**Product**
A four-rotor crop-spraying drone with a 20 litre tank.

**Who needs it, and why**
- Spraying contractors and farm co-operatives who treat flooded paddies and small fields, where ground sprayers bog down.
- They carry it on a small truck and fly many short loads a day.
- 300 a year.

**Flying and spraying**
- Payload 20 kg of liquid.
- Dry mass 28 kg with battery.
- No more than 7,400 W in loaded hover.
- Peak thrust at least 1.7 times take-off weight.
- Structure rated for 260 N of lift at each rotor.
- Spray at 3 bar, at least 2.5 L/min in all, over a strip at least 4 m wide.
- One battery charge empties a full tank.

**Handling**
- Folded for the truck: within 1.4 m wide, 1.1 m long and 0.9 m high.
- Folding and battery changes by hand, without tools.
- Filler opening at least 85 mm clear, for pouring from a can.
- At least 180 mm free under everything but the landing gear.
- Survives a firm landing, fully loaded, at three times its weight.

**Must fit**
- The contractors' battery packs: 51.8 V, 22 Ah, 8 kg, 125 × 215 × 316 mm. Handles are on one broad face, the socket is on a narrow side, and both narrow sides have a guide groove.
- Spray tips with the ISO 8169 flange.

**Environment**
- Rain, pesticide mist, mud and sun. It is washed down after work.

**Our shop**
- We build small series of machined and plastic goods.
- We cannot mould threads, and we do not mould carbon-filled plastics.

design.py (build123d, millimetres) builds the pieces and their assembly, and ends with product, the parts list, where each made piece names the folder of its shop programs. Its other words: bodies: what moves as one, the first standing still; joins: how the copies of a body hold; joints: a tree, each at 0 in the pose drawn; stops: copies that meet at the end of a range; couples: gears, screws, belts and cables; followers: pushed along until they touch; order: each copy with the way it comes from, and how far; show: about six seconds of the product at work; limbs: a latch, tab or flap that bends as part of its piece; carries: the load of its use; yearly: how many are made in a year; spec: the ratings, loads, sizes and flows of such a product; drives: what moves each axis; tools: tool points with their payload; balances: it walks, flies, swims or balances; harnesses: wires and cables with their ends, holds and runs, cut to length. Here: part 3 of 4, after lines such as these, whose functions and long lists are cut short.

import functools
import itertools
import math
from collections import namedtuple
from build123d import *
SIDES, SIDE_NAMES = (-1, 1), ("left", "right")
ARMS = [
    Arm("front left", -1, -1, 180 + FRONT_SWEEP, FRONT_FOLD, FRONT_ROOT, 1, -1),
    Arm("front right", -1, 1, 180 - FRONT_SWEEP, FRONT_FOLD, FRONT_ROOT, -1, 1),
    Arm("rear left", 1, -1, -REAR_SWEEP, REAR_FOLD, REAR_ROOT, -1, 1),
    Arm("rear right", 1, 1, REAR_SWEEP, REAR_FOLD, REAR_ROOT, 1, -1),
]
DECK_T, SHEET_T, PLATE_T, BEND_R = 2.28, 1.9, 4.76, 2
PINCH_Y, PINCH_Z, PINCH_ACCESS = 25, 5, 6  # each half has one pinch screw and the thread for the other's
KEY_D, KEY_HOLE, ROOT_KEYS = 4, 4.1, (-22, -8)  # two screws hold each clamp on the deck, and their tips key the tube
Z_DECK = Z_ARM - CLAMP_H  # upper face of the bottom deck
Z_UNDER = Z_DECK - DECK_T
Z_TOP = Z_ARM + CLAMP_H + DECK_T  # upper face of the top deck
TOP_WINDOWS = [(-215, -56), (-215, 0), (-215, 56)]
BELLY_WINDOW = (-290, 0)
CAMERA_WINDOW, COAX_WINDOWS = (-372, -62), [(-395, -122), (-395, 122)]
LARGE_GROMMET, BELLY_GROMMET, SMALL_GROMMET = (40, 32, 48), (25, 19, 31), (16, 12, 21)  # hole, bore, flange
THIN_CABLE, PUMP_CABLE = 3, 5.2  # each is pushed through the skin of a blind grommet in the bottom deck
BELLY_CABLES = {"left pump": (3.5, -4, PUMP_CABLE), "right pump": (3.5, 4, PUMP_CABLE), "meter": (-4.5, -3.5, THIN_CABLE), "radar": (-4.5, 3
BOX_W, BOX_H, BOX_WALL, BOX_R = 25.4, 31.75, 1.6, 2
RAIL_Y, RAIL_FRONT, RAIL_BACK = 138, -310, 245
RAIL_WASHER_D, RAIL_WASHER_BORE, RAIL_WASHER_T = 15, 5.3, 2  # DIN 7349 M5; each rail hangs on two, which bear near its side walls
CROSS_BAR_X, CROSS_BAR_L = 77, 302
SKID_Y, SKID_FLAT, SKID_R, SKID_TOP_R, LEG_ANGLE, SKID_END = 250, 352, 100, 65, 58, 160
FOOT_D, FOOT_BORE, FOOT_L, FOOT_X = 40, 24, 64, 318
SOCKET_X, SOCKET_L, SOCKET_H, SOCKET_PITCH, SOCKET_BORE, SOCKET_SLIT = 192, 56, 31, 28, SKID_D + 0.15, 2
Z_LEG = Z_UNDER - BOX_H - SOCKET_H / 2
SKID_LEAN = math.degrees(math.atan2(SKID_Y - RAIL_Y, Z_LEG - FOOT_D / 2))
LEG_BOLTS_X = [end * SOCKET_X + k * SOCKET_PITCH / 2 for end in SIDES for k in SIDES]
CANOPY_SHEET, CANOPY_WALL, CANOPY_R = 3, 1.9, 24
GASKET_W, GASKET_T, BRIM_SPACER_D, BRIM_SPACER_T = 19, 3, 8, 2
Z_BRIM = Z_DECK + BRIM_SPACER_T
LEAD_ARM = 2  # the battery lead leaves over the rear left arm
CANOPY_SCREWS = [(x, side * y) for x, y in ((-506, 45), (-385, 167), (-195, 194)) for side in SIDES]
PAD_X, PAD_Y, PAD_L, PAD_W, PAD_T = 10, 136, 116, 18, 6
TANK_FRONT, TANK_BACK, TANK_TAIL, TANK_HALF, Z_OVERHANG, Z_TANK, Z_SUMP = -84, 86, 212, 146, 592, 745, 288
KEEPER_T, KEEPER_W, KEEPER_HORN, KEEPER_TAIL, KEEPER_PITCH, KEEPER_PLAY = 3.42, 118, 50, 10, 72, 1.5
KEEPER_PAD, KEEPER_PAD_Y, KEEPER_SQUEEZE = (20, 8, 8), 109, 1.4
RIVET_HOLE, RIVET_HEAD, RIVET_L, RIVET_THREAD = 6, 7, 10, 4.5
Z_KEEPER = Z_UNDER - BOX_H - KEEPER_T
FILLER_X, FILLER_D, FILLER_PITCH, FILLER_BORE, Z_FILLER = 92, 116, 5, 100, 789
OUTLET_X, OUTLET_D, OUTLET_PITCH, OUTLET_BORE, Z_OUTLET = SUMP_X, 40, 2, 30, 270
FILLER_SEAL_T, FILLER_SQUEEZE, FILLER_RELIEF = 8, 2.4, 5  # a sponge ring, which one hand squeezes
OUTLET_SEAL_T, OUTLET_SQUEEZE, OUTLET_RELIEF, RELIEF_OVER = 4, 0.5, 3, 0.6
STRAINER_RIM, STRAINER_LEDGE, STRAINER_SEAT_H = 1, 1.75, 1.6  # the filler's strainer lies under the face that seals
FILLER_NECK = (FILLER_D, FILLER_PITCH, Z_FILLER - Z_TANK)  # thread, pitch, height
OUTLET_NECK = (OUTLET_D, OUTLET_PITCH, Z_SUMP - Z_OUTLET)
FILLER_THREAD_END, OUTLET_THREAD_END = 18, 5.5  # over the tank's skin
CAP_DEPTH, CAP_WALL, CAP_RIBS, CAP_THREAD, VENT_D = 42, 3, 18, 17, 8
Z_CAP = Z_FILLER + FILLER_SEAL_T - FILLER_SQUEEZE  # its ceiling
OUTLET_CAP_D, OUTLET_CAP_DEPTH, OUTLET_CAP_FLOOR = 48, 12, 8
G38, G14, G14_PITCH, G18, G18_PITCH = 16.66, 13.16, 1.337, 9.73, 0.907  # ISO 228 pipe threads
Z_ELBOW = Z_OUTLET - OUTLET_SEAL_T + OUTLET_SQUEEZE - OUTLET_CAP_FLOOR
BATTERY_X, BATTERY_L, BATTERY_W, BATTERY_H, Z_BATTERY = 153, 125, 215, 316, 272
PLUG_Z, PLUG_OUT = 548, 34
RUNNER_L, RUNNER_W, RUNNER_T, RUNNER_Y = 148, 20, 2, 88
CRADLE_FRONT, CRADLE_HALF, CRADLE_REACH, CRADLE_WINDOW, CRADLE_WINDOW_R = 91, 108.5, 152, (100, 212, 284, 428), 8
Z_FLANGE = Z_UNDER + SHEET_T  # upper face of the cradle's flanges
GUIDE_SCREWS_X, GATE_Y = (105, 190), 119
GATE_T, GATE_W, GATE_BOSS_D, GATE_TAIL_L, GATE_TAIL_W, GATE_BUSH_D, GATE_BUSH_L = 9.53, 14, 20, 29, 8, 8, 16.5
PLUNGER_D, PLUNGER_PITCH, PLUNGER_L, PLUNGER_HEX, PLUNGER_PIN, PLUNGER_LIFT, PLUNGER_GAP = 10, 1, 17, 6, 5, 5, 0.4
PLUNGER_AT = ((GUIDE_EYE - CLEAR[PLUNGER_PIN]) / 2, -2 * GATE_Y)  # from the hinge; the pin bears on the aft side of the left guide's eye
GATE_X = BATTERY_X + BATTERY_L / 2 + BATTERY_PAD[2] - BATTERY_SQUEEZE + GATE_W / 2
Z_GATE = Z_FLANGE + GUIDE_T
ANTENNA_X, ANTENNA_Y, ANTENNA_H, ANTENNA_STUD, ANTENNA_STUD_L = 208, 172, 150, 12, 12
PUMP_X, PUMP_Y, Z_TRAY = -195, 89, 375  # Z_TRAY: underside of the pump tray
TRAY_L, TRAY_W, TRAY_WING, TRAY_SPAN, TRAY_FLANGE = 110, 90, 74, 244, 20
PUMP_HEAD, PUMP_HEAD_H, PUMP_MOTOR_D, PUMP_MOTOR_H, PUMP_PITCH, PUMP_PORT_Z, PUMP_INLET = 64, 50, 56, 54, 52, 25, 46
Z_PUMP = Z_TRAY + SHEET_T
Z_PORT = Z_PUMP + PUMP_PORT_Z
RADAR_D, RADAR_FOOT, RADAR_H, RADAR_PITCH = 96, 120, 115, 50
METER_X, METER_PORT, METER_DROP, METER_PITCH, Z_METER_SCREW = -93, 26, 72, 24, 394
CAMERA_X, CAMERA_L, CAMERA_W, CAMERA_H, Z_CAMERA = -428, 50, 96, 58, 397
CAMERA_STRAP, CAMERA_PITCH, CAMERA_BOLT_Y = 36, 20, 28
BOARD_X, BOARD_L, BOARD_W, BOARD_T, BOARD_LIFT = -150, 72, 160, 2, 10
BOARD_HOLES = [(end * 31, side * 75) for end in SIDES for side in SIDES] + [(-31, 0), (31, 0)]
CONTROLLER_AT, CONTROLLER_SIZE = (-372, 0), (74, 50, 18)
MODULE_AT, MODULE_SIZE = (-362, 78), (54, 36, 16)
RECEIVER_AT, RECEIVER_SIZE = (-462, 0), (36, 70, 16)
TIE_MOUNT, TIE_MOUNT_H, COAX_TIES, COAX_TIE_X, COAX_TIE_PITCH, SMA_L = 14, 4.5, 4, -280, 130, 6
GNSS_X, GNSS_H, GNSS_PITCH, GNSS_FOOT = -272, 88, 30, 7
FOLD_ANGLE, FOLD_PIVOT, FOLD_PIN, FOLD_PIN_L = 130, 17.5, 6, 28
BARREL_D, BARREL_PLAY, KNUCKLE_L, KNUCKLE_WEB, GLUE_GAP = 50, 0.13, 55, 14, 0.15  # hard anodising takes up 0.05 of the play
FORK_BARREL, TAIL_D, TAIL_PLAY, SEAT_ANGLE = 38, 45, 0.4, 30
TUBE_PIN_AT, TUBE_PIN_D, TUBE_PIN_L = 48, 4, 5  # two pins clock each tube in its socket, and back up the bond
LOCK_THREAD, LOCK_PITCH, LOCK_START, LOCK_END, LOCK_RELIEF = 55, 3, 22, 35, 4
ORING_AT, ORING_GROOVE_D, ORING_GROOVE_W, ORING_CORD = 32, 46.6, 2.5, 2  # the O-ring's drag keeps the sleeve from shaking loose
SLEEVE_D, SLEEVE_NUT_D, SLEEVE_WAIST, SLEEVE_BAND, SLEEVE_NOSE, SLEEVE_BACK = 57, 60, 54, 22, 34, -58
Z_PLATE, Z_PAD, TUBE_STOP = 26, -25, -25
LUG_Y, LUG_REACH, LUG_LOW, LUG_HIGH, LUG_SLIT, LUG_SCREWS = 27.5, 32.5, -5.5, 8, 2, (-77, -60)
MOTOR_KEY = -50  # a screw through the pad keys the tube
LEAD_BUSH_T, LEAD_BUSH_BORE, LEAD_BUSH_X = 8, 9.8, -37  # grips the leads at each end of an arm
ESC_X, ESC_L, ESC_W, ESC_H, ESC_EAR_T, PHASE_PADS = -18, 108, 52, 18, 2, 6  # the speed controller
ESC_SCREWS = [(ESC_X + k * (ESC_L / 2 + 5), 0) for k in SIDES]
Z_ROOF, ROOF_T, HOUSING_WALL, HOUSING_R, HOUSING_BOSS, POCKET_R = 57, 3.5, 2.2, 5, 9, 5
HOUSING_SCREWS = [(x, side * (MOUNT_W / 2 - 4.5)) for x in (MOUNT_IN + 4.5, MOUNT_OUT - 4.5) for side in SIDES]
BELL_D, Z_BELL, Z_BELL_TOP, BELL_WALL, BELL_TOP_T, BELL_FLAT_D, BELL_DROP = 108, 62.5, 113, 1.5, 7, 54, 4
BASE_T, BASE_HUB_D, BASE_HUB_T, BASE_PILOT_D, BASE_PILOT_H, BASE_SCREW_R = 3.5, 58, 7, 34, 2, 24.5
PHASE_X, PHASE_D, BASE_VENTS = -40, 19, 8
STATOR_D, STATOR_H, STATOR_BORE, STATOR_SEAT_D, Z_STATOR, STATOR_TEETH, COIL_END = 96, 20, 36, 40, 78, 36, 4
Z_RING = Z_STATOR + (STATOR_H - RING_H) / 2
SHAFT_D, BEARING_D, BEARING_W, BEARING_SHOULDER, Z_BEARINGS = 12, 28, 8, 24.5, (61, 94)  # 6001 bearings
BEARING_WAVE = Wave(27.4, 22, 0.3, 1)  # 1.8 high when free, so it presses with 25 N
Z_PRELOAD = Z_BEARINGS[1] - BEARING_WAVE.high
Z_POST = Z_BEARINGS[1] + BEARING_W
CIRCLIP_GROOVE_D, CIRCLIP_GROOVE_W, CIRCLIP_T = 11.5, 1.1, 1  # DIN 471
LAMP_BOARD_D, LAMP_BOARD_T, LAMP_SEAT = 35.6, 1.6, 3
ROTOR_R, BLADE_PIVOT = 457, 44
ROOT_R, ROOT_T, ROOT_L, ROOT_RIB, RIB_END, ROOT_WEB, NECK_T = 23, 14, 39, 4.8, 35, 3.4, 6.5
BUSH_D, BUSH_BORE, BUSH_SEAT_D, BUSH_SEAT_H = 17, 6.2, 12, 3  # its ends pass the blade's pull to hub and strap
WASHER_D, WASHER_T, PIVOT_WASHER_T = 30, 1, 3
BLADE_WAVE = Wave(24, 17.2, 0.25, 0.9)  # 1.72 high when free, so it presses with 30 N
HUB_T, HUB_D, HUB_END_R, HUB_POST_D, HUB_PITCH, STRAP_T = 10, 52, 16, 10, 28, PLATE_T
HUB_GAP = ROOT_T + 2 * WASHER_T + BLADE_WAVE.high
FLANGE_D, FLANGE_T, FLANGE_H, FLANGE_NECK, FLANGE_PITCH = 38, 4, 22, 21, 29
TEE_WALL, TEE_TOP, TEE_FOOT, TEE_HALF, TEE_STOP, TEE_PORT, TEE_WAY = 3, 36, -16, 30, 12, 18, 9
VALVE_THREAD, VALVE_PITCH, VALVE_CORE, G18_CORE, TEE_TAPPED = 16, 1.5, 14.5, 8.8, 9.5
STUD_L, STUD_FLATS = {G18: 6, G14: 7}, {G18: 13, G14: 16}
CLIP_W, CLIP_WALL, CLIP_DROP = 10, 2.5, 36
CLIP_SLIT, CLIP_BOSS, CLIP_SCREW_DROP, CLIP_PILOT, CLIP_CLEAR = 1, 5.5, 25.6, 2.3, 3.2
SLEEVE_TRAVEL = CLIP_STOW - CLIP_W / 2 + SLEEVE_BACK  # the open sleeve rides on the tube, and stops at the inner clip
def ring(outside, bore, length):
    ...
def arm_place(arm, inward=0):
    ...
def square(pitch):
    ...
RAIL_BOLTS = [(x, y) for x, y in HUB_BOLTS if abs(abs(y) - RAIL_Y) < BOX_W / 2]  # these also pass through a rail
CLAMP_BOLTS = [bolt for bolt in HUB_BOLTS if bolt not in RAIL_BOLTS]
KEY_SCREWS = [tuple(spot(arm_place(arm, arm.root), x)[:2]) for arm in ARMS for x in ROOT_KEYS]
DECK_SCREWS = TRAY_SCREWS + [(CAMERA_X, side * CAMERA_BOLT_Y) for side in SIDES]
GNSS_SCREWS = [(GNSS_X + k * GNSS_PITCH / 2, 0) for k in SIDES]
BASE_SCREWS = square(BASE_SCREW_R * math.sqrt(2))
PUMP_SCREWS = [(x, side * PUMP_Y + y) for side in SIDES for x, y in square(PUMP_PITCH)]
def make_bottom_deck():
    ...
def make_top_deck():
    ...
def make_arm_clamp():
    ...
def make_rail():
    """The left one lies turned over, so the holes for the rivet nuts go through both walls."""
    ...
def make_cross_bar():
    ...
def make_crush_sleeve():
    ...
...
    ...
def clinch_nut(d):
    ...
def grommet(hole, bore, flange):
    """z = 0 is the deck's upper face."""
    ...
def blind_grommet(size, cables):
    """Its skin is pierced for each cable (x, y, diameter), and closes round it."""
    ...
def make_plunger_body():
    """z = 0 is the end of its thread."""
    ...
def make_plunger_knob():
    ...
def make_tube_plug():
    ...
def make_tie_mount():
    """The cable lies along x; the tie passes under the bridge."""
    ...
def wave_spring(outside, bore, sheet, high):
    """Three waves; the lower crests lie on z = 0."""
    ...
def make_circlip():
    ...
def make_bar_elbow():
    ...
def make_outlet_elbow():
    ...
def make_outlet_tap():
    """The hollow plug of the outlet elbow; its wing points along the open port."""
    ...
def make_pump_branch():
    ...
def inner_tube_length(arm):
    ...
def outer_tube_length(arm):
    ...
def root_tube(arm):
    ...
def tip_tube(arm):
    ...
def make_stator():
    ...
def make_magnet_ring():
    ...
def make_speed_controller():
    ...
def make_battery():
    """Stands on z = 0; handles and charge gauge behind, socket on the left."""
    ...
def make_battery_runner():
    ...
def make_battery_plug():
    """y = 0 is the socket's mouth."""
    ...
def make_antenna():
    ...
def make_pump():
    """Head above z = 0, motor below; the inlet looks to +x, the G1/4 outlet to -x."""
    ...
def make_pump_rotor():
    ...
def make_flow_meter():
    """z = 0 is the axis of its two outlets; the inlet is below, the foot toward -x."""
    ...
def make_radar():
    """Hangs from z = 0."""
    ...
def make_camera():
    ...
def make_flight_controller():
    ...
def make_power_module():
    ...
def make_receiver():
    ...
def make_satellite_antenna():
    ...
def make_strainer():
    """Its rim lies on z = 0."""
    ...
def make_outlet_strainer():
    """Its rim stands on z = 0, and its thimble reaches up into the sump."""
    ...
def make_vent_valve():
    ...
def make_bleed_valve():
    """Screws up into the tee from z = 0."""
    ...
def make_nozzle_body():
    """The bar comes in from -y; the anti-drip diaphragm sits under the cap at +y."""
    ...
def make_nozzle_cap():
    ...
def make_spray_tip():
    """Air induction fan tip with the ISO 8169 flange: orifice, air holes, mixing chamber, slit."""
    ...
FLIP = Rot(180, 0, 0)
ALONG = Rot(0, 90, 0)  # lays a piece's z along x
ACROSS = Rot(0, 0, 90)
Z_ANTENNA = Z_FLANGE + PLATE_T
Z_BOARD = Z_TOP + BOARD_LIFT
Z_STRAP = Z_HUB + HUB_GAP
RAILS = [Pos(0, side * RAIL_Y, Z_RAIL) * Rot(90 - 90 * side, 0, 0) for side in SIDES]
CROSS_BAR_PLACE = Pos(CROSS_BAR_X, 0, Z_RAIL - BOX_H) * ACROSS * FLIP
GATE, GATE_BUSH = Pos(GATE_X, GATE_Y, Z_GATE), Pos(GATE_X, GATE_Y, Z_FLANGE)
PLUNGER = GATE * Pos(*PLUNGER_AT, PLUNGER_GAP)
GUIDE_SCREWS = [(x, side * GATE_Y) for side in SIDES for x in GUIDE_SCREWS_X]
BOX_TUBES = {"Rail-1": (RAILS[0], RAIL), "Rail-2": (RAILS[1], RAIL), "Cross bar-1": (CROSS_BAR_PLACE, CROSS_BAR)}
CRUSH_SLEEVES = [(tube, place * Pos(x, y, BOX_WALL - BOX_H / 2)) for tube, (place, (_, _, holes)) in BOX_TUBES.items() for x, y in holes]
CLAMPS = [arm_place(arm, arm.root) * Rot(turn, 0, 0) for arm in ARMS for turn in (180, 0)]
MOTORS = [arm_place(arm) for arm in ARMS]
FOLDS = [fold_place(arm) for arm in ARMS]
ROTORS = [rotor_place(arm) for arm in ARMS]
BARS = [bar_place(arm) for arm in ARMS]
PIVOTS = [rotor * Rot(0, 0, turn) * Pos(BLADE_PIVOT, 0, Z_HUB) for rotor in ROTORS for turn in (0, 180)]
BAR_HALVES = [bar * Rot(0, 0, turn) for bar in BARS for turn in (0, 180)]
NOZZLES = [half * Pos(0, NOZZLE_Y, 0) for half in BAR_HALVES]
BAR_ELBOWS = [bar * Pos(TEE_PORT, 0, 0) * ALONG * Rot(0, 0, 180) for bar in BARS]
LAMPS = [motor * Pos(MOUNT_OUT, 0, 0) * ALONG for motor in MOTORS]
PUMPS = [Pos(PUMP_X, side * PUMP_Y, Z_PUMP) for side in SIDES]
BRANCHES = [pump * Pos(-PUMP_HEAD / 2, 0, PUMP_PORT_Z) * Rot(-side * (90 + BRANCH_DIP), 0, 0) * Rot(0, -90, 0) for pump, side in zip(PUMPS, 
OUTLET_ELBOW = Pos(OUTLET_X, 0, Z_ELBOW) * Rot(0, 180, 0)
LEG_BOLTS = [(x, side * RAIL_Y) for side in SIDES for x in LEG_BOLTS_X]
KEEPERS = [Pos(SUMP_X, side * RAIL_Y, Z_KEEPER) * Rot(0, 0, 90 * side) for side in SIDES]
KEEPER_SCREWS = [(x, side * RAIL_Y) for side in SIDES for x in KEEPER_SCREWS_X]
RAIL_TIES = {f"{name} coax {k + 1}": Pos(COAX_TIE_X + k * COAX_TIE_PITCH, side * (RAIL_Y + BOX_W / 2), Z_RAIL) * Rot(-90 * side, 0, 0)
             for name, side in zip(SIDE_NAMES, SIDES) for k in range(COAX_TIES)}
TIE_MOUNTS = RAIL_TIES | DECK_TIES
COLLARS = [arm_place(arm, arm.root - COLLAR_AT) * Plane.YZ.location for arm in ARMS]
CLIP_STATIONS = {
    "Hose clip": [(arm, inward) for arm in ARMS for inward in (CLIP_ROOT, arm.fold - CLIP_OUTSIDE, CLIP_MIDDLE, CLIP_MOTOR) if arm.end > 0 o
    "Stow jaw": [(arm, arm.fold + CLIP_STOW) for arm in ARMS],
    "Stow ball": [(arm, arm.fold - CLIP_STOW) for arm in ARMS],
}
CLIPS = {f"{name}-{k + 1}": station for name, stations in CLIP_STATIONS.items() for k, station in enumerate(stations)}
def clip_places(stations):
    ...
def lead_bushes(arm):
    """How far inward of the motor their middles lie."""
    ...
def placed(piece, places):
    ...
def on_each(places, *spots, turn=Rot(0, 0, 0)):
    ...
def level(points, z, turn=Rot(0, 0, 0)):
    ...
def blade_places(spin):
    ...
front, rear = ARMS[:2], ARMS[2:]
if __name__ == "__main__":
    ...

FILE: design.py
    assembly = Compound(children=[
        Pos(0, 0, Z_UNDER) * make_bottom_deck(),  # Bottom deck-1
        Pos(0, 0, Z_TOP - DECK_T) * make_top_deck(),  # Top deck-1
        *placed(make_arm_clamp(), CLAMPS),  # Arm clamp
        *placed(cap_screw(3, 10), on_each(CLAMPS, (0, PINCH_Y, PINCH_Z))),  # Pinch screw
        *placed(cap_screw(KEY_D, 8), level(KEY_SCREWS, Z_UNDER, FLIP)),  # Key screw
        *placed(make_rail(), RAILS),  # Rail
        *placed(make_tube_plug(), [place * Pos(x, 0, 0) * Rot(0, 0, turn) for place, ends in BOX_TUBES.values() for x, turn in zip(ends, (180, 0))]),  # Rail plug
        CROSS_BAR_PLACE * make_cross_bar(),  # Cross bar-1
        *placed(make_crush_sleeve(), [place for _, place in CRUSH_SLEEVES]),  # Crush sleeve
        *placed(cap_screw(5, 60), level(CLAMP_BOLTS, Z_TOP)),  # Clamp bolt
        *placed(make_lock_nut(), level(CLAMP_BOLTS, Z_UNDER, FLIP)),  # Clamp nut
        *placed(cap_screw(5, 95), level(RAIL_BOLTS, Z_TOP)),  # Rail bolt
        *placed(ring(RAIL_WASHER_D, RAIL_WASHER_BORE, RAIL_WASHER_T), level(RAIL_BOLTS, Z_UNDER - BOX_H, FLIP)),  # Rail washer
        *placed(make_lock_nut(), level(RAIL_BOLTS, Z_UNDER - BOX_H - RAIL_WASHER_T, FLIP)),  # Rail nut
        *placed(cap_screw(5, 70), level([(CROSS_BAR_X, side * RAIL_Y) for side in SIDES], Z_UNDER)),  # Cross bar bolt
        *placed(make_lock_nut(), level([(CROSS_BAR_X, side * RAIL_Y) for side in SIDES], Z_UNDER - 2 * BOX_H, FLIP)),  # Cross bar nut
        *placed(grommet(*LARGE_GROMMET), level(TOP_WINDOWS, Z_TOP)),  # Large grommet
        Pos(*BELLY_WINDOW, Z_DECK) * blind_grommet(BELLY_GROMMET, BELLY_CABLES.values()),  # Belly grommet-1
        *placed(blind_grommet(SMALL_GROMMET, [(0, 0, THIN_CABLE)]), level([CAMERA_WINDOW] + COAX_WINDOWS, Z_DECK)),  # Small grommet
        *placed(make_tie_mount(), TIE_MOUNTS.values()),  # Tie mount

        *placed(make_skid(), [Rot(0, 0, 90 + 90 * side) * Pos(0, -SKID_Y, FOOT_D / 2) * Rot(90 - SKID_LEAN, 0, 0) for side in SIDES]),  # Skid
        *placed(make_skid_core(), [Pos(end * SKID_END, side * RAIL_Y, Z_LEG) * Rot(0, 0, 90 - 90 * end) for side in SIDES for end in SIDES]),  # Skid core
        *placed(make_foot_sleeve(), [Pos(end * FOOT_X - FOOT_L / 2, side * SKID_Y, FOOT_D / 2) * ALONG for side in SIDES for end in SIDES]),  # Foot sleeve
        *placed(make_leg_socket(), [Pos(end * SOCKET_X, side * RAIL_Y, Z_LEG) * Rot(0, 0, 90 + 90 * side) for side in SIDES for end in SIDES]),  # Leg socket
        *placed(cap_screw(5, 75), [Pos(x, y, Z_DECK) for x, y in LEG_BOLTS if x < 0]),  # Leg bolt
        *placed(cap_screw(5, 80), [Pos(x, y, Z_ANTENNA) for x, y in LEG_BOLTS if x > 0]),  # Rear leg bolt
        *placed(make_lock_nut(), level(LEG_BOLTS, Z_LEG - SOCKET_H / 2, FLIP)),  # Leg nut

        Pos(0, 0, 0) * make_canopy(),  # Canopy-1
        Pos(0, 0, Z_DECK) * make_canopy_gasket(),  # Canopy gasket-1
        *placed(make_arm_collar(), [place for n, place in enumerate(COLLARS) if n != LEAD_ARM]),  # Arm collar
        COLLARS[LEAD_ARM] * make_lead_collar(),  # Lead collar-1
        *placed(ring(BRIM_SPACER_D, 4.3, BRIM_SPACER_T), level(CANOPY_SCREWS, Z_DECK)),  # Canopy spacer
        *placed(button_screw(4, 10), level(CANOPY_SCREWS, Z_BRIM + CANOPY_WALL)),  # Canopy screw
        *placed(clinch_nut(4), level(CANOPY_SCREWS, Z_UNDER, FLIP)),  # Canopy nut
        Pos(0, 0, 0) * make_tank(),  # Tank-1
        Pos(FILLER_X, 0, Z_TANK) * make_filler_neck(),  # Filler neck-1
        Pos(OUTLET_X, 0, Z_SUMP) * FLIP * make_outlet_neck(),  # Outlet neck-1
        *placed(make_tank_pad(), level([(PAD_X, side * PAD_Y) for side in SIDES], Z_UNDER)),  # Tank pad
        *placed(make_rivet_nut(), level(KEEPER_SCREWS, Z_UNDER - BOX_H, FLIP)),  # Rivet nut
        *placed(make_tank_keeper(), KEEPERS),  # Tank keeper
        *placed(make_keeper_pad(), on_each(KEEPERS, *[(KEEPER_PAD_Y - RAIL_Y, k * KEEPER_PITCH / 2, -KEEPER_PAD[2]) for k in SIDES], turn=ACROSS)),  # Keeper pad
        *placed(cap_screw(4, 16), level(KEEPER_SCREWS, Z_KEEPER, FLIP)),  # Keeper screw
        Pos(FILLER_X, 0, Z_FILLER - STRAINER_SEAT_H) * make_strainer(),  # Strainer-1
        Pos(FILLER_X, 0, Z_CAP - FILLER_SEAL_T) * make_filler_seal(),  # Filler seal-1
        Pos(FILLER_X, 0, Z_CAP) * make_filler_cap(),  # Filler cap-1
        Pos(FILLER_X, 0, Z_CAP) * make_vent_valve(),  # Vent valve-1
        Pos(OUTLET_X, 0, Z_OUTLET) * make_outlet_strainer(),  # Outlet strainer-1
        Pos(OUTLET_X, 0, Z_ELBOW + OUTLET_CAP_FLOOR) * make_outlet_seal(),  # Outlet seal-1
        Pos(OUTLET_X, 0, Z_ELBOW) * make_outlet_cap(),  # Outlet cap-1
        OUTLET_ELBOW * make_outlet_elbow(),  # Outlet elbow-1
        OUTLET_ELBOW * make_outlet_tap(),  # Outlet tap-1

        Pos(0, 0, 0) * make_battery_cradle(),  # Battery cradle-1
        *placed(make_battery_runner(), level([((CRADLE_FRONT + RAIL_BACK) / 2, side * RUNNER_Y) for side in SIDES], Z_BATTERY - RUNNER_T)),  # Battery runner
        *placed(make_battery_guide(), [Pos(0, 0, Z_GATE) * FLIP, Pos(0, 0, Z_FLANGE)]),  # Battery guide
        *placed(button_screw(5, 12), level(GUIDE_SCREWS, Z_GATE)),  # Guide screw
        Pos(BATTERY_X, 0, Z_BATTERY) * make_battery(),  # Battery-1
        Pos(BATTERY_X, -BATTERY_W / 2, PLUG_Z) * make_battery_plug(),  # Battery plug-1
        GATE * make_battery_gate(),  # Battery gate-1
        Pos(GATE_X - GATE_W / 2, 0, Z_GATE + GATE_T / 2) * Rot(0, -90, 0) * ACROSS * make_battery_pad(),  # Battery pad-1
        GATE_BUSH * ring(GATE_BUSH_D, 5.3, GATE_BUSH_L),  # Gate bush-1
        GATE_BUSH * Pos(0, 0, GATE_BUSH_L) * button_screw(5, 25),  # Gate screw-1
        PLUNGER * make_plunger_body(),  # Plunger body-1
        PLUNGER * make_plunger_knob(),  # Plunger knob-1
        PLUNGER * Pos(0, 0, GATE_T - PLUNGER_GAP) * hexagon(PLUNGER_D, 16, 5),  # Plunger nut-1
        *placed(clinch_nut(5), level([*GUIDE_SCREWS, (GATE_X, GATE_Y)], Z_UNDER, FLIP)),  # Gate nut
        *placed(make_antenna_bracket(), [Pos(ANTENNA_X, -ANTENNA_Y, Z_ANTENNA) * FLIP, Pos(ANTENNA_X, ANTENNA_Y, Z_FLANGE)]),  # Antenna bracket
        *placed(make_antenna(), level([(ANTENNA_X, side * ANTENNA_Y) for side in SIDES], Z_ANTENNA)),  # Antenna
        *placed(hexagon(ANTENNA_STUD, 18, 6), level([(ANTENNA_X, side * ANTENNA_Y) for side in SIDES], Z_FLANGE, FLIP)),  # Antenna nut

        Pos(PUMP_X, 0, 0) * make_pump_tray(),  # Pump tray-1
        *placed(make_pump(), PUMPS),  # Pump
        *placed(make_pump_rotor(), PUMPS),  # Pump rotor
        *placed(make_pump_branch(), BRANCHES),  # Pump branch
        *placed(cap_screw(4, 10), level([(PUMP_X + x, y) for x, y in PUMP_SCREWS], Z_TRAY, FLIP)),  # Pump screw
        Pos(PUMP_X, 0, Z_TRAY) * make_radar(),  # Radar-1
        *placed(cap_screw(4, 10), level([(PUMP_X + x, y) for x, y in square(RADAR_PITCH)], Z_PUMP)),  # Radar screw
        Pos(METER_X, 0, Z_PORT) * make_flow_meter(),  # Flow meter-1
        *placed(cap_screw(4, 10), [Pos(PUMP_X + TRAY_L / 2 - SHEET_T, side * METER_PITCH / 2, Z_METER_SCREW) * Rot(0, -90, 0) for side in SIDES]),  # Meter screw
        Pos(CAMERA_X, 0, 0) * make_camera_bracket(),  # Camera bracket-1
        Pos(CAMERA_X, 0, Z_CAMERA) * make_camera(),  # Camera-1
        *placed(button_screw(4, 10), [Pos(CAMERA_X + k * CAMERA_PITCH / 2, side * (CAMERA_W / 2 + SHEET_T), Z_CAMERA) * Rot(-90 * side, 0, 0) for side in SIDES for k in SIDES]),  # Camera screw
        *placed(cap_screw(4, 8), level(DECK_SCREWS, Z_UNDER - SHEET_T, FLIP)),  # Deck screw
        *placed(clinch_nut(4), level(DECK_SCREWS, Z_DECK)),  # Deck nut

        Pos(BOARD_X, 0, Z_BOARD) * make_power_board(),  # Power board-1
        *placed(hexagon(3, 5.5, BOARD_LIFT), level([(BOARD_X + x, y) for x, y in BOARD_HOLES], Z_TOP)),  # Board spacer
        *placed(button_screw(3, 6), level([(BOARD_X + x, y) for x, y in BOARD_HOLES], Z_TOP - DECK_T, FLIP)),  # Spacer screw
        *placed(button_screw(3, 6), level([(BOARD_X + x, y) for x, y in BOARD_HOLES], Z_BOARD + BOARD_T)),  # Board screw
        Pos(*CONTROLLER_AT, Z_DECK) * make_flight_controller(),  # Flight controller-1
        Pos(*MODULE_AT, Z_DECK) * make_power_module(),  # Power module-1
        Pos(*RECEIVER_AT, Z_DECK) * make_receiver(),  # Receiver-1
        Pos(GNSS_X, 0, Z_TOP) * make_satellite_antenna(),  # Satellite antenna-1
        *placed(button_screw(4, 8), level(GNSS_SCREWS, Z_TOP - DECK_T, FLIP)),  # Mast screw

        *placed(root_tube(front[0]), [arm_place(arm, arm.fold + KNUCKLE_WEB) * Rot(0, -90, 0) for arm in front]),  # Front inner tube
        *placed(root_tube(rear[0]), [arm_place(arm, arm.fold + KNUCKLE_WEB) * Rot(0, -90, 0) for arm in rear]),  # Rear inner tube

        *placed(tip_tube(front[0]), [arm_place(arm, arm.fold - KNUCKLE_WEB) * ALONG for arm in front]),  # Front outer tube
        *placed(tip_tube(rear[0]), [arm_place(arm, arm.fold - KNUCKLE_WEB) * ALONG for arm in rear]),  # Rear outer tube
        *placed(make_fold_fork(), FOLDS),  # Fold fork
        *placed(make_fold_tongue(), FOLDS),  # Fold tongue
        *placed(dowel_pin(FOLD_PIN, FOLD_PIN_L), on_each(FOLDS, (0, FOLD_PIVOT, -FOLD_PIN_L / 2))),  # Fold pin
        *placed(make_tube_pin(), [fold * Rot(turn, 0, 0) * Pos(k * TUBE_PIN_AT, 0, TAIL_D / 2 - TUBE_PIN_L) for fold in FOLDS for k in SIDES for turn in (0, 180)]),  # Tube pin
        *placed(make_lead_bush(), [arm_place(arm, inward + LEAD_BUSH_T / 2) * ALONG for arm in ARMS for inward in lead_bushes(arm)]),  # Lead bush
        *placed(Torus((BARREL_D + ORING_GROOVE_D) / 4, ORING_CORD / 2), on_each(FOLDS, (-ORING_AT, 0, 0), turn=ALONG)),  # Sleeve ring
        *placed(make_lock_sleeve(), [fold * ALONG for fold in FOLDS]),  # Lock sleeve
        *placed(make_hose_clip(), clip_places(CLIP_STATIONS["Hose clip"])),  # Hose clip
        *placed(make_stow_jaw(), clip_places(CLIP_STATIONS["Stow jaw"])),  # Stow jaw
        *placed(make_stow_ball(), clip_places(CLIP_STATIONS["Stow ball"])),  # Stow ball
        *placed(tapping_screw(2.9, 9.5), on_each(clip_places(CLIPS.values()), (-CLIP_SLIT / 2 - CLIP_WALL, -CLIP_SCREW_DROP, 0), turn=Rot(0, -90, 0))),  # Clip screw

        *placed(make_motor_clamp(), MOTORS),  # Motor clamp
        *placed(cap_screw(4, 12), on_each(MOTORS, *[(x, LUG_Y, LUG_LOW) for x in LUG_SCREWS], turn=FLIP)),  # Lug screw
        *placed(cap_screw(KEY_D, 8), on_each(MOTORS, (MOTOR_KEY, 0, Z_PAD), turn=FLIP)),  # Motor key screw
        *placed(make_speed_controller(), MOTORS),  # Speed controller
        *placed(button_screw(3, 6), on_each(MOTORS, *[(x, y, Z_PLATE + ESC_EAR_T) for x, y in ESC_SCREWS])),  # Controller screw
        *placed(make_drive_housing(), MOTORS),  # Drive housing
        *placed(cap_screw(3, 35), on_each(MOTORS, *[(x, y, Z_ROOF) for x, y in HOUSING_SCREWS])),  # Housing screw
        *placed(make_lamp_lens(), LAMPS),  # Lamp lens
        *placed(make_lamp_board(), on_each(LAMPS, (0, 0, -LAMP_SEAT - LAMP_BOARD_T))),  # Lamp board
        *placed(make_motor_base(), MOTORS),  # Motor base
        *placed(cap_screw(4, 10), on_each(MOTORS, *[(x, y, Z_ROOF - ROOF_T) for x, y in BASE_SCREWS], turn=FLIP)),  # Base screw
        *placed(make_phase_grommet(), on_each(MOTORS, (PHASE_X, 0, Z_ROOF + BASE_T))),  # Phase grommet
        *placed(make_stator(), on_each(MOTORS, (0, 0, Z_STATOR))),  # Stator
        *placed(ring(BEARING_D, 17.7, BEARING_W), on_each(MOTORS, *[(0, 0, z) for z in Z_BEARINGS])),  # Bearing outer ring
        *placed(ring(17.1, SHAFT_D, BEARING_W), on_each(MOTORS, *[(0, 0, z) for z in Z_BEARINGS])),  # Bearing inner ring
        *placed(make_motor_shaft(), ROTORS),  # Motor shaft
        *placed(make_circlip(), on_each(ROTORS, (0, 0, Z_BEARINGS[0] - CIRCLIP_T))),  # Circlip
        *placed(make_bell_spacer(), on_each(ROTORS, (0, 0, Z_POST))),  # Bell spacer
        *placed(wave_spring(*BEARING_WAVE), on_each(MOTORS, (0, 0, Z_PRELOAD))),  # Preload spring
        *placed(make_motor_bell(), ROTORS),  # Motor bell
        *placed(make_magnet_ring(), on_each(ROTORS, (0, 0, Z_RING))),  # Magnet ring

        *placed(make_blade_hub(), on_each(ROTORS, (0, 0, Z_BELL_TOP))),  # Blade hub
        *placed(make_hub_strap(), on_each(ROTORS, (0, 0, Z_STRAP))),  # Hub strap
        *placed(cap_screw(4, 40), on_each(ROTORS, *[(x, y, Z_STRAP + STRAP_T) for x, y in square(HUB_PITCH)])),  # Hub screw
        *placed(make_blade_bush(), PIVOTS),  # Blade bush
        *placed(ring(WASHER_D, BUSH_D + 0.2, WASHER_T), on_each(PIVOTS, (0, 0, 0), (0, 0, WASHER_T + ROOT_T))),  # Blade washer
        *placed(wave_spring(*BLADE_WAVE), on_each(PIVOTS, (0, 0, HUB_GAP - BLADE_WAVE.high))),  # Wave washer
        *placed(make_blade_cw(), blade_places(-1)),  # Blade CW
        *placed(make_blade_ccw(), blade_places(1)),  # Blade CCW
        *placed(ring(17, 6.4, PIVOT_WASHER_T), on_each(PIVOTS, (0, 0, HUB_GAP + STRAP_T))),  # Pivot washer
        *placed(button_screw(6, 35), on_each(PIVOTS, (0, 0, HUB_GAP + STRAP_T + PIVOT_WASHER_T))),  # Blade screw

        *placed(make_drop_flange(), on_each(MOTORS, (0, 0, Z_PAD))),  # Drop flange
        *placed(cap_screw(3, 8), on_each(MOTORS, *[(k * FLANGE_PITCH / 2, 0, Z_PAD - FLANGE_T) for k in SIDES], turn=FLIP)),  # Flange screw
        *placed(make_drop_tube(), on_each(BARS, (0, 0, TEE_STOP))),  # Drop tube
        *placed(make_bar_tee(), BARS),  # Bar tee
        *placed(make_bar_elbow(), BAR_ELBOWS),  # Bar elbow
        *placed(make_bleed_valve(), on_each(BARS, (0, 0, TEE_FOOT))),  # Bleed valve
        *placed(make_bar_tube(), on_each(BAR_HALVES, (0, TEE_STOP, 0), turn=Rot(-90, 0, 0))),  # Bar tube
        *placed(make_nozzle_body(), NOZZLES),  # Nozzle body
        *placed(make_spray_tip(), NOZZLES),  # Spray tip
        *placed(make_nozzle_cap(), NOZZLES),  # Nozzle cap
    ])


# ---------------------------------------------------------------- pieces

def made(name, material, finish, **more):
    return name, {"folder": name.lower().replace(" ", "_"), "material": material, "finish": finish, **more}


def bought(name, sold_as, material, finish, grams, **more):
    return name, {"bought": sold_as, "material": material, "finish": finish, "grams": grams, **more}


def stainless(name, size):
    return name, {"bought": size, "material": "stainless steel 304", "finish": "stainless steel"}


def thread(male, d, pitch, start, end):
    return {"male": male, "d": d, "pitch": pitch, "from": list(start), "to": list(end)}


def thread_z(male, d, pitch, z0, z1, x=0, y=0):
    return thread(male, d, pitch, (x, y, z0), (x, y, z1))


def bought_tube(name, length):
    return bought(name, f"roll-wrapped carbon fibre tube 40 x 37, cut to {length} and cross-drilled", "carbon fibre", "#1b1c1e plastic", round(0.28 * length))


AL, AL_PROFILE, AL_SHEET, NYLON, EPDM = "aluminium 6061-T6", "aluminium 6063-T6", "aluminium 5052-H32", "PA6-GF30", "rubber EPDM"
INOX, FKM, PBT, ACETAL, FOAM = "stainless steel 303", "rubber FKM", "PBT-GF30", "acetal (POM)", "foam"  # the foam is closed-cell sponge
BLACK, NATURAL = "#1a1b1d anodised", "#e9eee6 plastic"
MOTOR_UNIT = "frameless outrunner motor 9620, 100 KV, 52 V 4.2 kW, 36 coils and 42 magnets"
PUMP_UNIT = "diaphragm pump with brushless motor and driver, 52 V 60 W, 5 L/min, 6 bar, with built-in bypass valve that opens at 5 bar"
COCK_UNIT = "push-in elbow stop cock G1/4, 12 mm tube, swivelling, quarter turn, with seal, for liquids, 10 bar"
PLUNGER_UNIT = "index plunger M10x1, pin 5, travel 5, no rest position, stainless"
PIECES = dict([
    made("Bottom deck", AL, BLACK), made("Top deck", AL, BLACK), made("Arm clamp", AL_PROFILE, BLACK),
    made("Rail", AL, BLACK), made("Cross bar", AL, BLACK), made("Crush sleeve", AL, "aluminium"),
    made("Battery gate", AL, BLACK, threads=[thread_z(False, PLUNGER_D, PLUNGER_PITCH, 0, GATE_T, *PLUNGER_AT)]),
    made("Skid", AL, BLACK), made("Leg socket", AL_PROFILE, BLACK), made("Foot sleeve", EPDM, "black rubber"),
    made("Battery cradle", AL_SHEET, BLACK), made("Pump tray", AL_SHEET, BLACK), made("Camera bracket", AL_SHEET, BLACK),
    made("Skid core", AL, BLACK), made("Antenna bracket", AL, BLACK), made("Tank keeper", AL, BLACK),
    *[made(name, EPDM, "black rubber") for name in ("Tank pad", "Keeper pad", "Lead bush", "Phase grommet")],
    *[made(name, FOAM, "black rubber") for name in ("Battery pad", "Canopy gasket", "Arm collar", "Lead collar", "Filler seal")],
    made("Canopy", "ASA", "white plastic"), made("Battery guide", ACETAL, "black plastic"),
    made("Tank", "HDPE", NATURAL),
    made("Filler neck", "HDPE", NATURAL, threads=[thread_z(True, *FILLER_NECK, FILLER_THREAD_END)]),
    made("Outlet neck", "HDPE", NATURAL, threads=[thread_z(True, *OUTLET_NECK, OUTLET_THREAD_END)]),
    made("Filler cap", "PP", "#f0f2e8 plastic", threads=[thread_z(False, FILLER_D, FILLER_PITCH, -CAP_THREAD, -FILLER_RELIEF)]),
    made("Outlet cap", ACETAL, "white plastic", threads=[thread_z(False, OUTLET_D, OUTLET_PITCH, OUTLET_CAP_FLOOR + OUTLET_CAP_DEPTH, OUTLET_CAP_FLOOR + OUTLET_RELIEF),
                                                         thread_z(False, G14, G14_PITCH, 0, OUTLET_CAP_FLOOR)]),
    made("Outlet seal", FKM, "black rubber"),
    made("Power board", "FR4", "black plastic"), made("Lamp board", "FR4", "white plastic"),
    made("Fold fork", AL, BLACK),
    made("Fold tongue", AL, BLACK, threads=[thread(True, LOCK_THREAD, LOCK_PITCH, (LOCK_START, 0, 0), (LOCK_END, 0, 0))]),
    made("Lock sleeve", AL, BLACK, threads=[thread_z(False, LOCK_THREAD, LOCK_PITCH, SLEEVE_NOSE, SLEEVE_RELIEF + LOCK_RELIEF)]),
    made("Motor clamp", AL_PROFILE, BLACK), made("Drive housing", AL, BLACK), made("Lamp lens", "PC", "#f08c96 plastic"),
    made("Motor base", AL, BLACK), made("Motor bell", AL, BLACK),
    made("Motor shaft", INOX, "stainless steel"), made("Bell spacer", INOX, "stainless steel"),
    made("Blade hub", AL, BLACK), made("Hub strap", AL, BLACK), made("Blade bush", INOX, "stainless steel"),
    made("Blade CW", PBT, "#232528 plastic"), made("Blade CCW", PBT, "#232528 plastic"),
    made("Drop flange", AL, BLACK), made("Drop tube", AL, BLACK), made("Bar tube", AL, BLACK),
    made("Bar tee", NYLON, "black plastic", threads=[thread_z(False, VALVE_THREAD, VALVE_PITCH, TEE_FOOT, TEE_FOOT + TEE_TAPPED),
                                                     thread(False, G18, G18_PITCH, (TEE_PORT, 0, 0), (TEE_PORT - TEE_TAPPED, 0, 0))]),
    made("Hose clip", PBT, "black plastic"), made("Stow jaw", ACETAL, "black plastic"), made("Stow ball", PBT, "black plastic"),

    bought_tube("Front inner tube", inner_tube_length(ARMS[0])), bought_tube("Rear inner tube", inner_tube_length(ARMS[2])),
    bought_tube("Front outer tube", outer_tube_length(ARMS[0])), bought_tube("Rear outer tube", outer_tube_length(ARMS[2])),
    bought("Stator", MOTOR_UNIT, "electrical steel", "copper", 470),
    bought("Magnet ring", MOTOR_UNIT, "steel", "nickel", 205),
    ("Bearing outer ring", {"bought": "BEARING 6001"}), ("Bearing inner ring", {"bought": "BEARING 6001"}),
    bought("Circlip", "stainless shaft circlip DIN 471, 12 mm", "stainless spring steel 301", "stainless steel", 0.5, flexible=True),
    bought("Speed controller", "potted FOC motor controller 14S, 60 A, 150 A peak, with lamp output", "aluminium", "dark grey paint", 130),
    bought("Blade washer", "ptfe washer 17.2 x 30 x 1", "PTFE", "white plastic", 1),
    bought("Wave washer", "wave spring washer 17 x 24 x 0.25, for 17 mm shaft, 30 N", "stainless spring steel 301", "stainless steel", 0.43, flexible=True),
    bought("Preload spring", "wave spring washer 22 x 27.4 x 0.3, for a 28 mm bearing bore, 25 N", "stainless spring steel 301", "stainless steel", 0.5, flexible=True),
    bought("Tube pin", f"slotted spring pin ISO 8752 {TUBE_PIN_D} x {TUBE_PIN_L}, stainless", "stainless spring steel 301", "stainless steel", 0.3),
    bought("Battery runner", f"self-adhesive nylon wear strip {RUNNER_W} x {RUNNER_T}, cut to {RUNNER_L}", "PA6", "black plastic", 7),
    bought("Gate bush", f"stainless spacer {GATE_BUSH_D} h9 x 5.3 x {GATE_BUSH_L}", "stainless steel 304", "stainless steel", 3.7),
    bought("Plunger body", PLUNGER_UNIT, INOX, "stainless steel", 10, threads=[thread_z(True, PLUNGER_D, PLUNGER_PITCH, PLUNGER_L - 1, 0)]),
    bought("Plunger knob", PLUNGER_UNIT, INOX, "black plastic", 10),
    bought("Canopy spacer", f"nylon spacer washer 4.3 x {BRIM_SPACER_D} x {BRIM_SPACER_T}", "PA6", "black plastic", 0.1),
    bought("Rail washer", f"heavy washer DIN 7349 M5, {RAIL_WASHER_D} x {RAIL_WASHER_T}, stainless", "stainless steel 304", "stainless steel", 2.4),
    bought("Pivot washer", "heavy washer DIN 7349 M6, 17 x 3, stainless", "stainless steel 304", "stainless steel", 4.6),
    ("Sleeve ring", {"bought": "ORING 46x2", "material": "rubber NBR", "finish": "black rubber"}),
    bought("Battery", "lithium polymer battery pack 14S 51.8 V 22 Ah 25C, in a slide-in case, with power switch, precharge, protection, fuse and thermistor", "PC-ABS", "#a9adab plastic", 8000),
    bought("Battery plug", "SB175 battery plug with grip, 175 A", "PC", "black plastic", 110),
    bought("Pump", PUMP_UNIT, "PA6-GF30", "black plastic", 290,
           threads=[thread_z(False, 4, 0.7, 0, 10, x, y) for x, y in square(PUMP_PITCH)] + [thread(False, G14, G14_PITCH, (-PUMP_HEAD / 2, 0, PUMP_PORT_Z), (8.5 - PUMP_HEAD / 2, 0, PUMP_PORT_Z))]),
    bought("Pump rotor", PUMP_UNIT, "steel", "steel", 90),
    bought("Flow meter", "turbine flow meter 5 V, 0.5 to 10 L/min, 12 mm push-in inlet and twin outlet", ACETAL, "dark grey plastic", 60,
           threads=[thread(False, 4, 0.7, *[(PUMP_X + TRAY_L / 2 - METER_X + deep, side * METER_PITCH / 2, Z_METER_SCREW - Z_PORT) for deep in (0, 10)]) for side in SIDES]),
    bought("Radar", "terrain and obstacle radar 24 GHz, 12 V 4 W, CAN", "PC", "#2c3032 plastic", 400, threads=[thread_z(False, 4, 0.7, 0, -10, x, y) for x, y in square(RADAR_PITCH)]),
    bought("Camera", "pilot's camera with two lamps, 12 V 3 W, Ethernet", "PC-ABS", "black plastic", 130,
           threads=[thread(False, 4, 0.7, *[(k * CAMERA_PITCH / 2, side * (CAMERA_W / 2 - deep), 0) for deep in (0, 10)]) for side in SIDES for k in SIDES]),
    bought("Flight controller", "flight controller for spraying, twin IMU and barometer, 12 V 2 W", "aluminium", "dark grey paint", 90),
    bought("Power module", "power module 14S to 12 V 3 A, with voltage sensing on CAN", "aluminium", "dark grey paint", 45),
    bought("Receiver", "2.4 GHz control, telemetry and video receiver, 12 V 3 W", "aluminium", "dark grey paint", 75),
    bought("Satellite antenna", "GNSS antenna with compass on its mast, 12 V 0.6 W, CAN", "aluminium", "black paint", 60,
           threads=[thread_z(False, 4, 0.7, 0, GNSS_FOOT, k * GNSS_PITCH / 2) for k in SIDES]),
    bought("Antenna", "2.4 GHz stub antenna, through-hole mount M12x1, SMA", "ABS", "black plastic", 45, threads=[thread_z(True, ANTENNA_STUD, 1, 0, -ANTENNA_STUD_L)]),
    bought("Strainer", f"basket strainer for a {FILLER_BORE} mm filler, 30 mesh", "PP", "white plastic", 30),
    bought("Outlet strainer", f"thimble strainer for a {OUTLET_BORE} mm bore, 100 mesh (0.15 mm)", "PP", "white plastic", 8),
    bought("Vent valve", "duckbill and umbrella vent valve for an 8 mm hole, lets air in and holds liquid back", "silicone", "white rubber", 2, flexible=True),
    bought("Outlet elbow", COCK_UNIT, ACETAL, "black plastic", 24, threads=[thread_z(True, G14, G14_PITCH, 0, -STUD_L[G14])]),
    bought("Outlet tap", COCK_UNIT, ACETAL, "black plastic", 5),
    bought("Pump branch", "push-in twin elbow G1/4, two 8 mm tubes, swivelling, with seal, for liquids, 10 bar", ACETAL, "black plastic", 26, threads=[thread_z(True, G14, G14_PITCH, 0, -STUD_L[G14])]),
    bought("Bar elbow", "push-in elbow G1/8, 8 mm tube, swivelling, with seal, for liquids, 10 bar", ACETAL, "black plastic", 12, threads=[thread_z(True, G18, G18_PITCH, 0, -STUD_L[G18])]),
    bought("Bleed valve", "bleed and drain valve M16x1.5, with seal", ACETAL, "black plastic", 12, threads=[thread_z(True, VALVE_THREAD, VALVE_PITCH, 0, 7)]),
    bought("Nozzle body", "nozzle body with diaphragm anti-drip valve, push-in collet and O-ring for 1/2 inch tube, G3/8", ACETAL, "black plastic", 16, threads=[thread_z(True, G38, G14_PITCH, -11, -18)]),
    bought("Nozzle cap", "winged nozzle cap G3/8", ACETAL, "#2f5f48 plastic", 4, threads=[thread_z(False, G38, G14_PITCH, -11, -19.5)]),
    bought("Spray tip", "air induction flat fan tip 120-01, 0.4 L/min at 3 bar", ACETAL, "white plastic", 2),
    bought("Tie mount", f"self-adhesive cable tie mount {TIE_MOUNT} x {TIE_MOUNT}", "ABS", "black plastic", 0.5),
    bought("Rail plug", f"ribbed plug for box tube {BOX_W} x {BOX_H}", "LDPE", "black plastic", 3),
    bought("Large grommet", "rubber grommet for a 40 mm hole, 40 x 32, 2 mm panel", "rubber", "black rubber", 7, flexible=True),
    bought("Belly grommet", "rubber grommet, blind, for a 25 mm hole, 25 x 19, 2 mm panel", "rubber", "black rubber", 3, flexible=True),
    bought("Small grommet", "rubber grommet, blind, for a 16 mm hole, 16 x 12, 2 mm panel", "rubber", "black rubber", 1.4, flexible=True),
    bought("Board spacer", f"nickel-plated brass spacer M3 x {BOARD_LIFT}, tapped through, 5.5 across flats", "brass", "nickel", 1.6, threads=[thread_z(False, 3, 0.5, 0, BOARD_LIFT)]),
    bought("Rivet nut", "blind rivet nut M4, small countersunk head, sheet 0.5-3, stainless", "stainless steel 304", "stainless steel", 1.4, threads=[thread_z(False, 4, 0.7, RIVET_THREAD - RIVET_L, -RIVET_L)]),
    # Every screw in tapped metal, and the antenna nuts, get medium threadlocker, which is not listed
    stainless("Clamp bolt", "ISO4762 M5x60"), stainless("Rail bolt", "ISO4762 M5x95"), stainless("Cross bar bolt", "ISO4762 M5x70"),
    stainless("Leg bolt", "ISO4762 M5x75"), stainless("Rear leg bolt", "ISO4762 M5x80"),
    *[stainless(name, "ISO7040 M5") for name in ("Clamp nut", "Rail nut", "Cross bar nut", "Leg nut")],
    *[stainless(name, "ISO4762 M4x10") for name in ("Pump screw", "Radar screw", "Meter screw", "Base screw")],
    *[stainless(name, "ISO4762 M4x8") for name in ("Deck screw", "Key screw", "Motor key screw")],
    stainless("Antenna nut", "ISO4035 M12x1"), stainless("Plunger nut", "ISO4035 M10x1"),
    stainless("Guide screw", "ISO7380 M5x12"), stainless("Gate screw", "ISO7380 M5x25"),
    stainless("Canopy nut", "CLINCH M4"), stainless("Deck nut", "CLINCH M4"), stainless("Gate nut", "CLINCH M5"),
    stainless("Canopy screw", "ISO7380 M4x10"), stainless("Mast screw", "ISO7380 M4x8"), stainless("Camera screw", "ISO7380 M4x10"),
    *[stainless(name, "ISO7380 M3x6") for name in ("Spacer screw", "Board screw", "Controller screw")],
    stainless("Keeper screw", "ISO4762 M4x16"), stainless("Clip screw", "TAPPING 2.9x9.5"),
    stainless("Lug screw", "ISO4762 M4x12"), stainless("Housing screw", "ISO4762 M3x35"), stainless("Flange screw", "ISO4762 M3x8"),
    stainless("Pinch screw", "ISO4762 M3x10"), stainless("Hub screw", "ISO4762 M4x40"), stainless("Blade screw", "ISO7380 M6x35"), stainless("Fold pin", f"ISO2338 {FOLD_PIN}x{FOLD_PIN_L}"),
])


# ---------------------------------------------------------------- bodies, joints and order of assembly

def copies(name, count, first=1):
    return [f"{name}-{k}" for k in range(first, first + count)]


def put(what, source, travel):
    return {"put": [what] if isinstance(what, str) else what, "from": source, "travel": travel}


def group(name, first, *steps):
    return {"group": name, "steps": [{"put": [first]}, *steps]}


def joined(many, other, how):
    return [[one, other, how] for one in many]


def clips_on(arm):
    """From the hub outward, each with its distance from the motor."""
    return dict(sorted(((clip, inward) for clip, (on, inward) in CLIPS.items() if on is arm), key=lambda clip: -clip[1]))


def sleeves_in(tube):
    return [f"Crush sleeve-{k + 1}" for k, (within, _) in enumerate(CRUSH_SLEEVES) if within == tube]


ABOVE, BELOW, AFT, AHEAD, LEFT, RIGHT = [0, 0, 1], [0, 0, -1], [1, 0, 0], [-1, 0, 0], [0, -1, 0], [0, 1, 0]
SLEEVE_OPEN = -360 * SLEEVE_TRAVEL / LOCK_PITCH
POST = Vector(HUB_PITCH / 2 - BLADE_PIVOT, HUB_PITCH / 2)
BLADE_SWING = round(math.degrees(math.atan2(POST.Y, POST.X) - math.asin((ROOT_R + HUB_POST_D / 2) / POST.length)), 1)
BLADE_STOWED, PARK_SKEW = 90, 6
GATE_STOP = Vector(LEG_BOLTS_X[-1] - GATE_X, RAIL_Y - GATE_Y)
GATE_OPEN = round(math.degrees(math.atan2(GATE_STOP.Y, GATE_STOP.X) - math.asin((GATE_TAIL_W + CAP_HEADS[5][0]) / 2 / GATE_STOP.length)), 1)

bodies = {"frame": ["Bottom deck-1"]}
joints, couples, stops, drives, limbs, followers, arm_steps, rotor_steps, bar_steps = ([] for _ in range(9))
rotors_parked, blades_folded = {}, {}
joins = [
    *joined(copies("Canopy nut", 6) + copies("Deck nut", 6), "Bottom deck-1", "press"), ["Canopy gasket-1", "Bottom deck-1", "glue"],
    *joined(copies("Gate nut", 5), "Battery cradle-1", "press"), *joined(copies("Battery runner", 2), "Battery cradle-1", "glue"),
    ["Battery pad-1", "Battery gate-1", "glue"], *[[f"Keeper pad-{k + 1}", f"Tank keeper-{k // 2 + 1}", "glue"] for k in range(4)],
    *joined(["Flight controller-1", "Power module-1", "Receiver-1"], "Bottom deck-1", "glue"),  # double-sided foam tape
    *[join for k, tube in enumerate(BOX_TUBES) for join in joined(copies("Rail plug", 2, 2 * k + 1), tube, "press")],
    *[[f"Rivet nut-{k + 1}", f"Rail-{k // 2 + 1}", "crimp"] for k in range(4)],
    *[[f"Tank pad-{k}", f"Rail-{k}", "glue"] for k in (1, 2)], *[["Tank-1", f"Tank pad-{k}", "rests"] for k in (1, 2)],
    *[[f"{name}-{k + 1}", f"Skid-{k // 2 + 1}", how] for name, how in (("Foot sleeve", "press"), ("Skid core", "glue")) for k in range(4)],
    *[[f"Tie mount-{k + 1}", f"Rail-{k // COAX_TIES + 1}" if name in RAIL_TIES else "Bottom deck-1", "glue"] for k, name in enumerate(TIE_MOUNTS)],
    *[join for tube in BOX_TUBES for join in joined(sleeves_in(tube), tube, "glue")],
    *joined(["Filler neck-1", "Outlet neck-1"], "Tank-1", "weld"),  # spin-welded
    ["Vent valve-1", "Filler cap-1", "snap"], ["Strainer-1", "Filler neck-1", "rests"],
    ["Battery plug-1", "Battery-1", "press"],  # it is plugged in, and its sprung contacts latch it
]
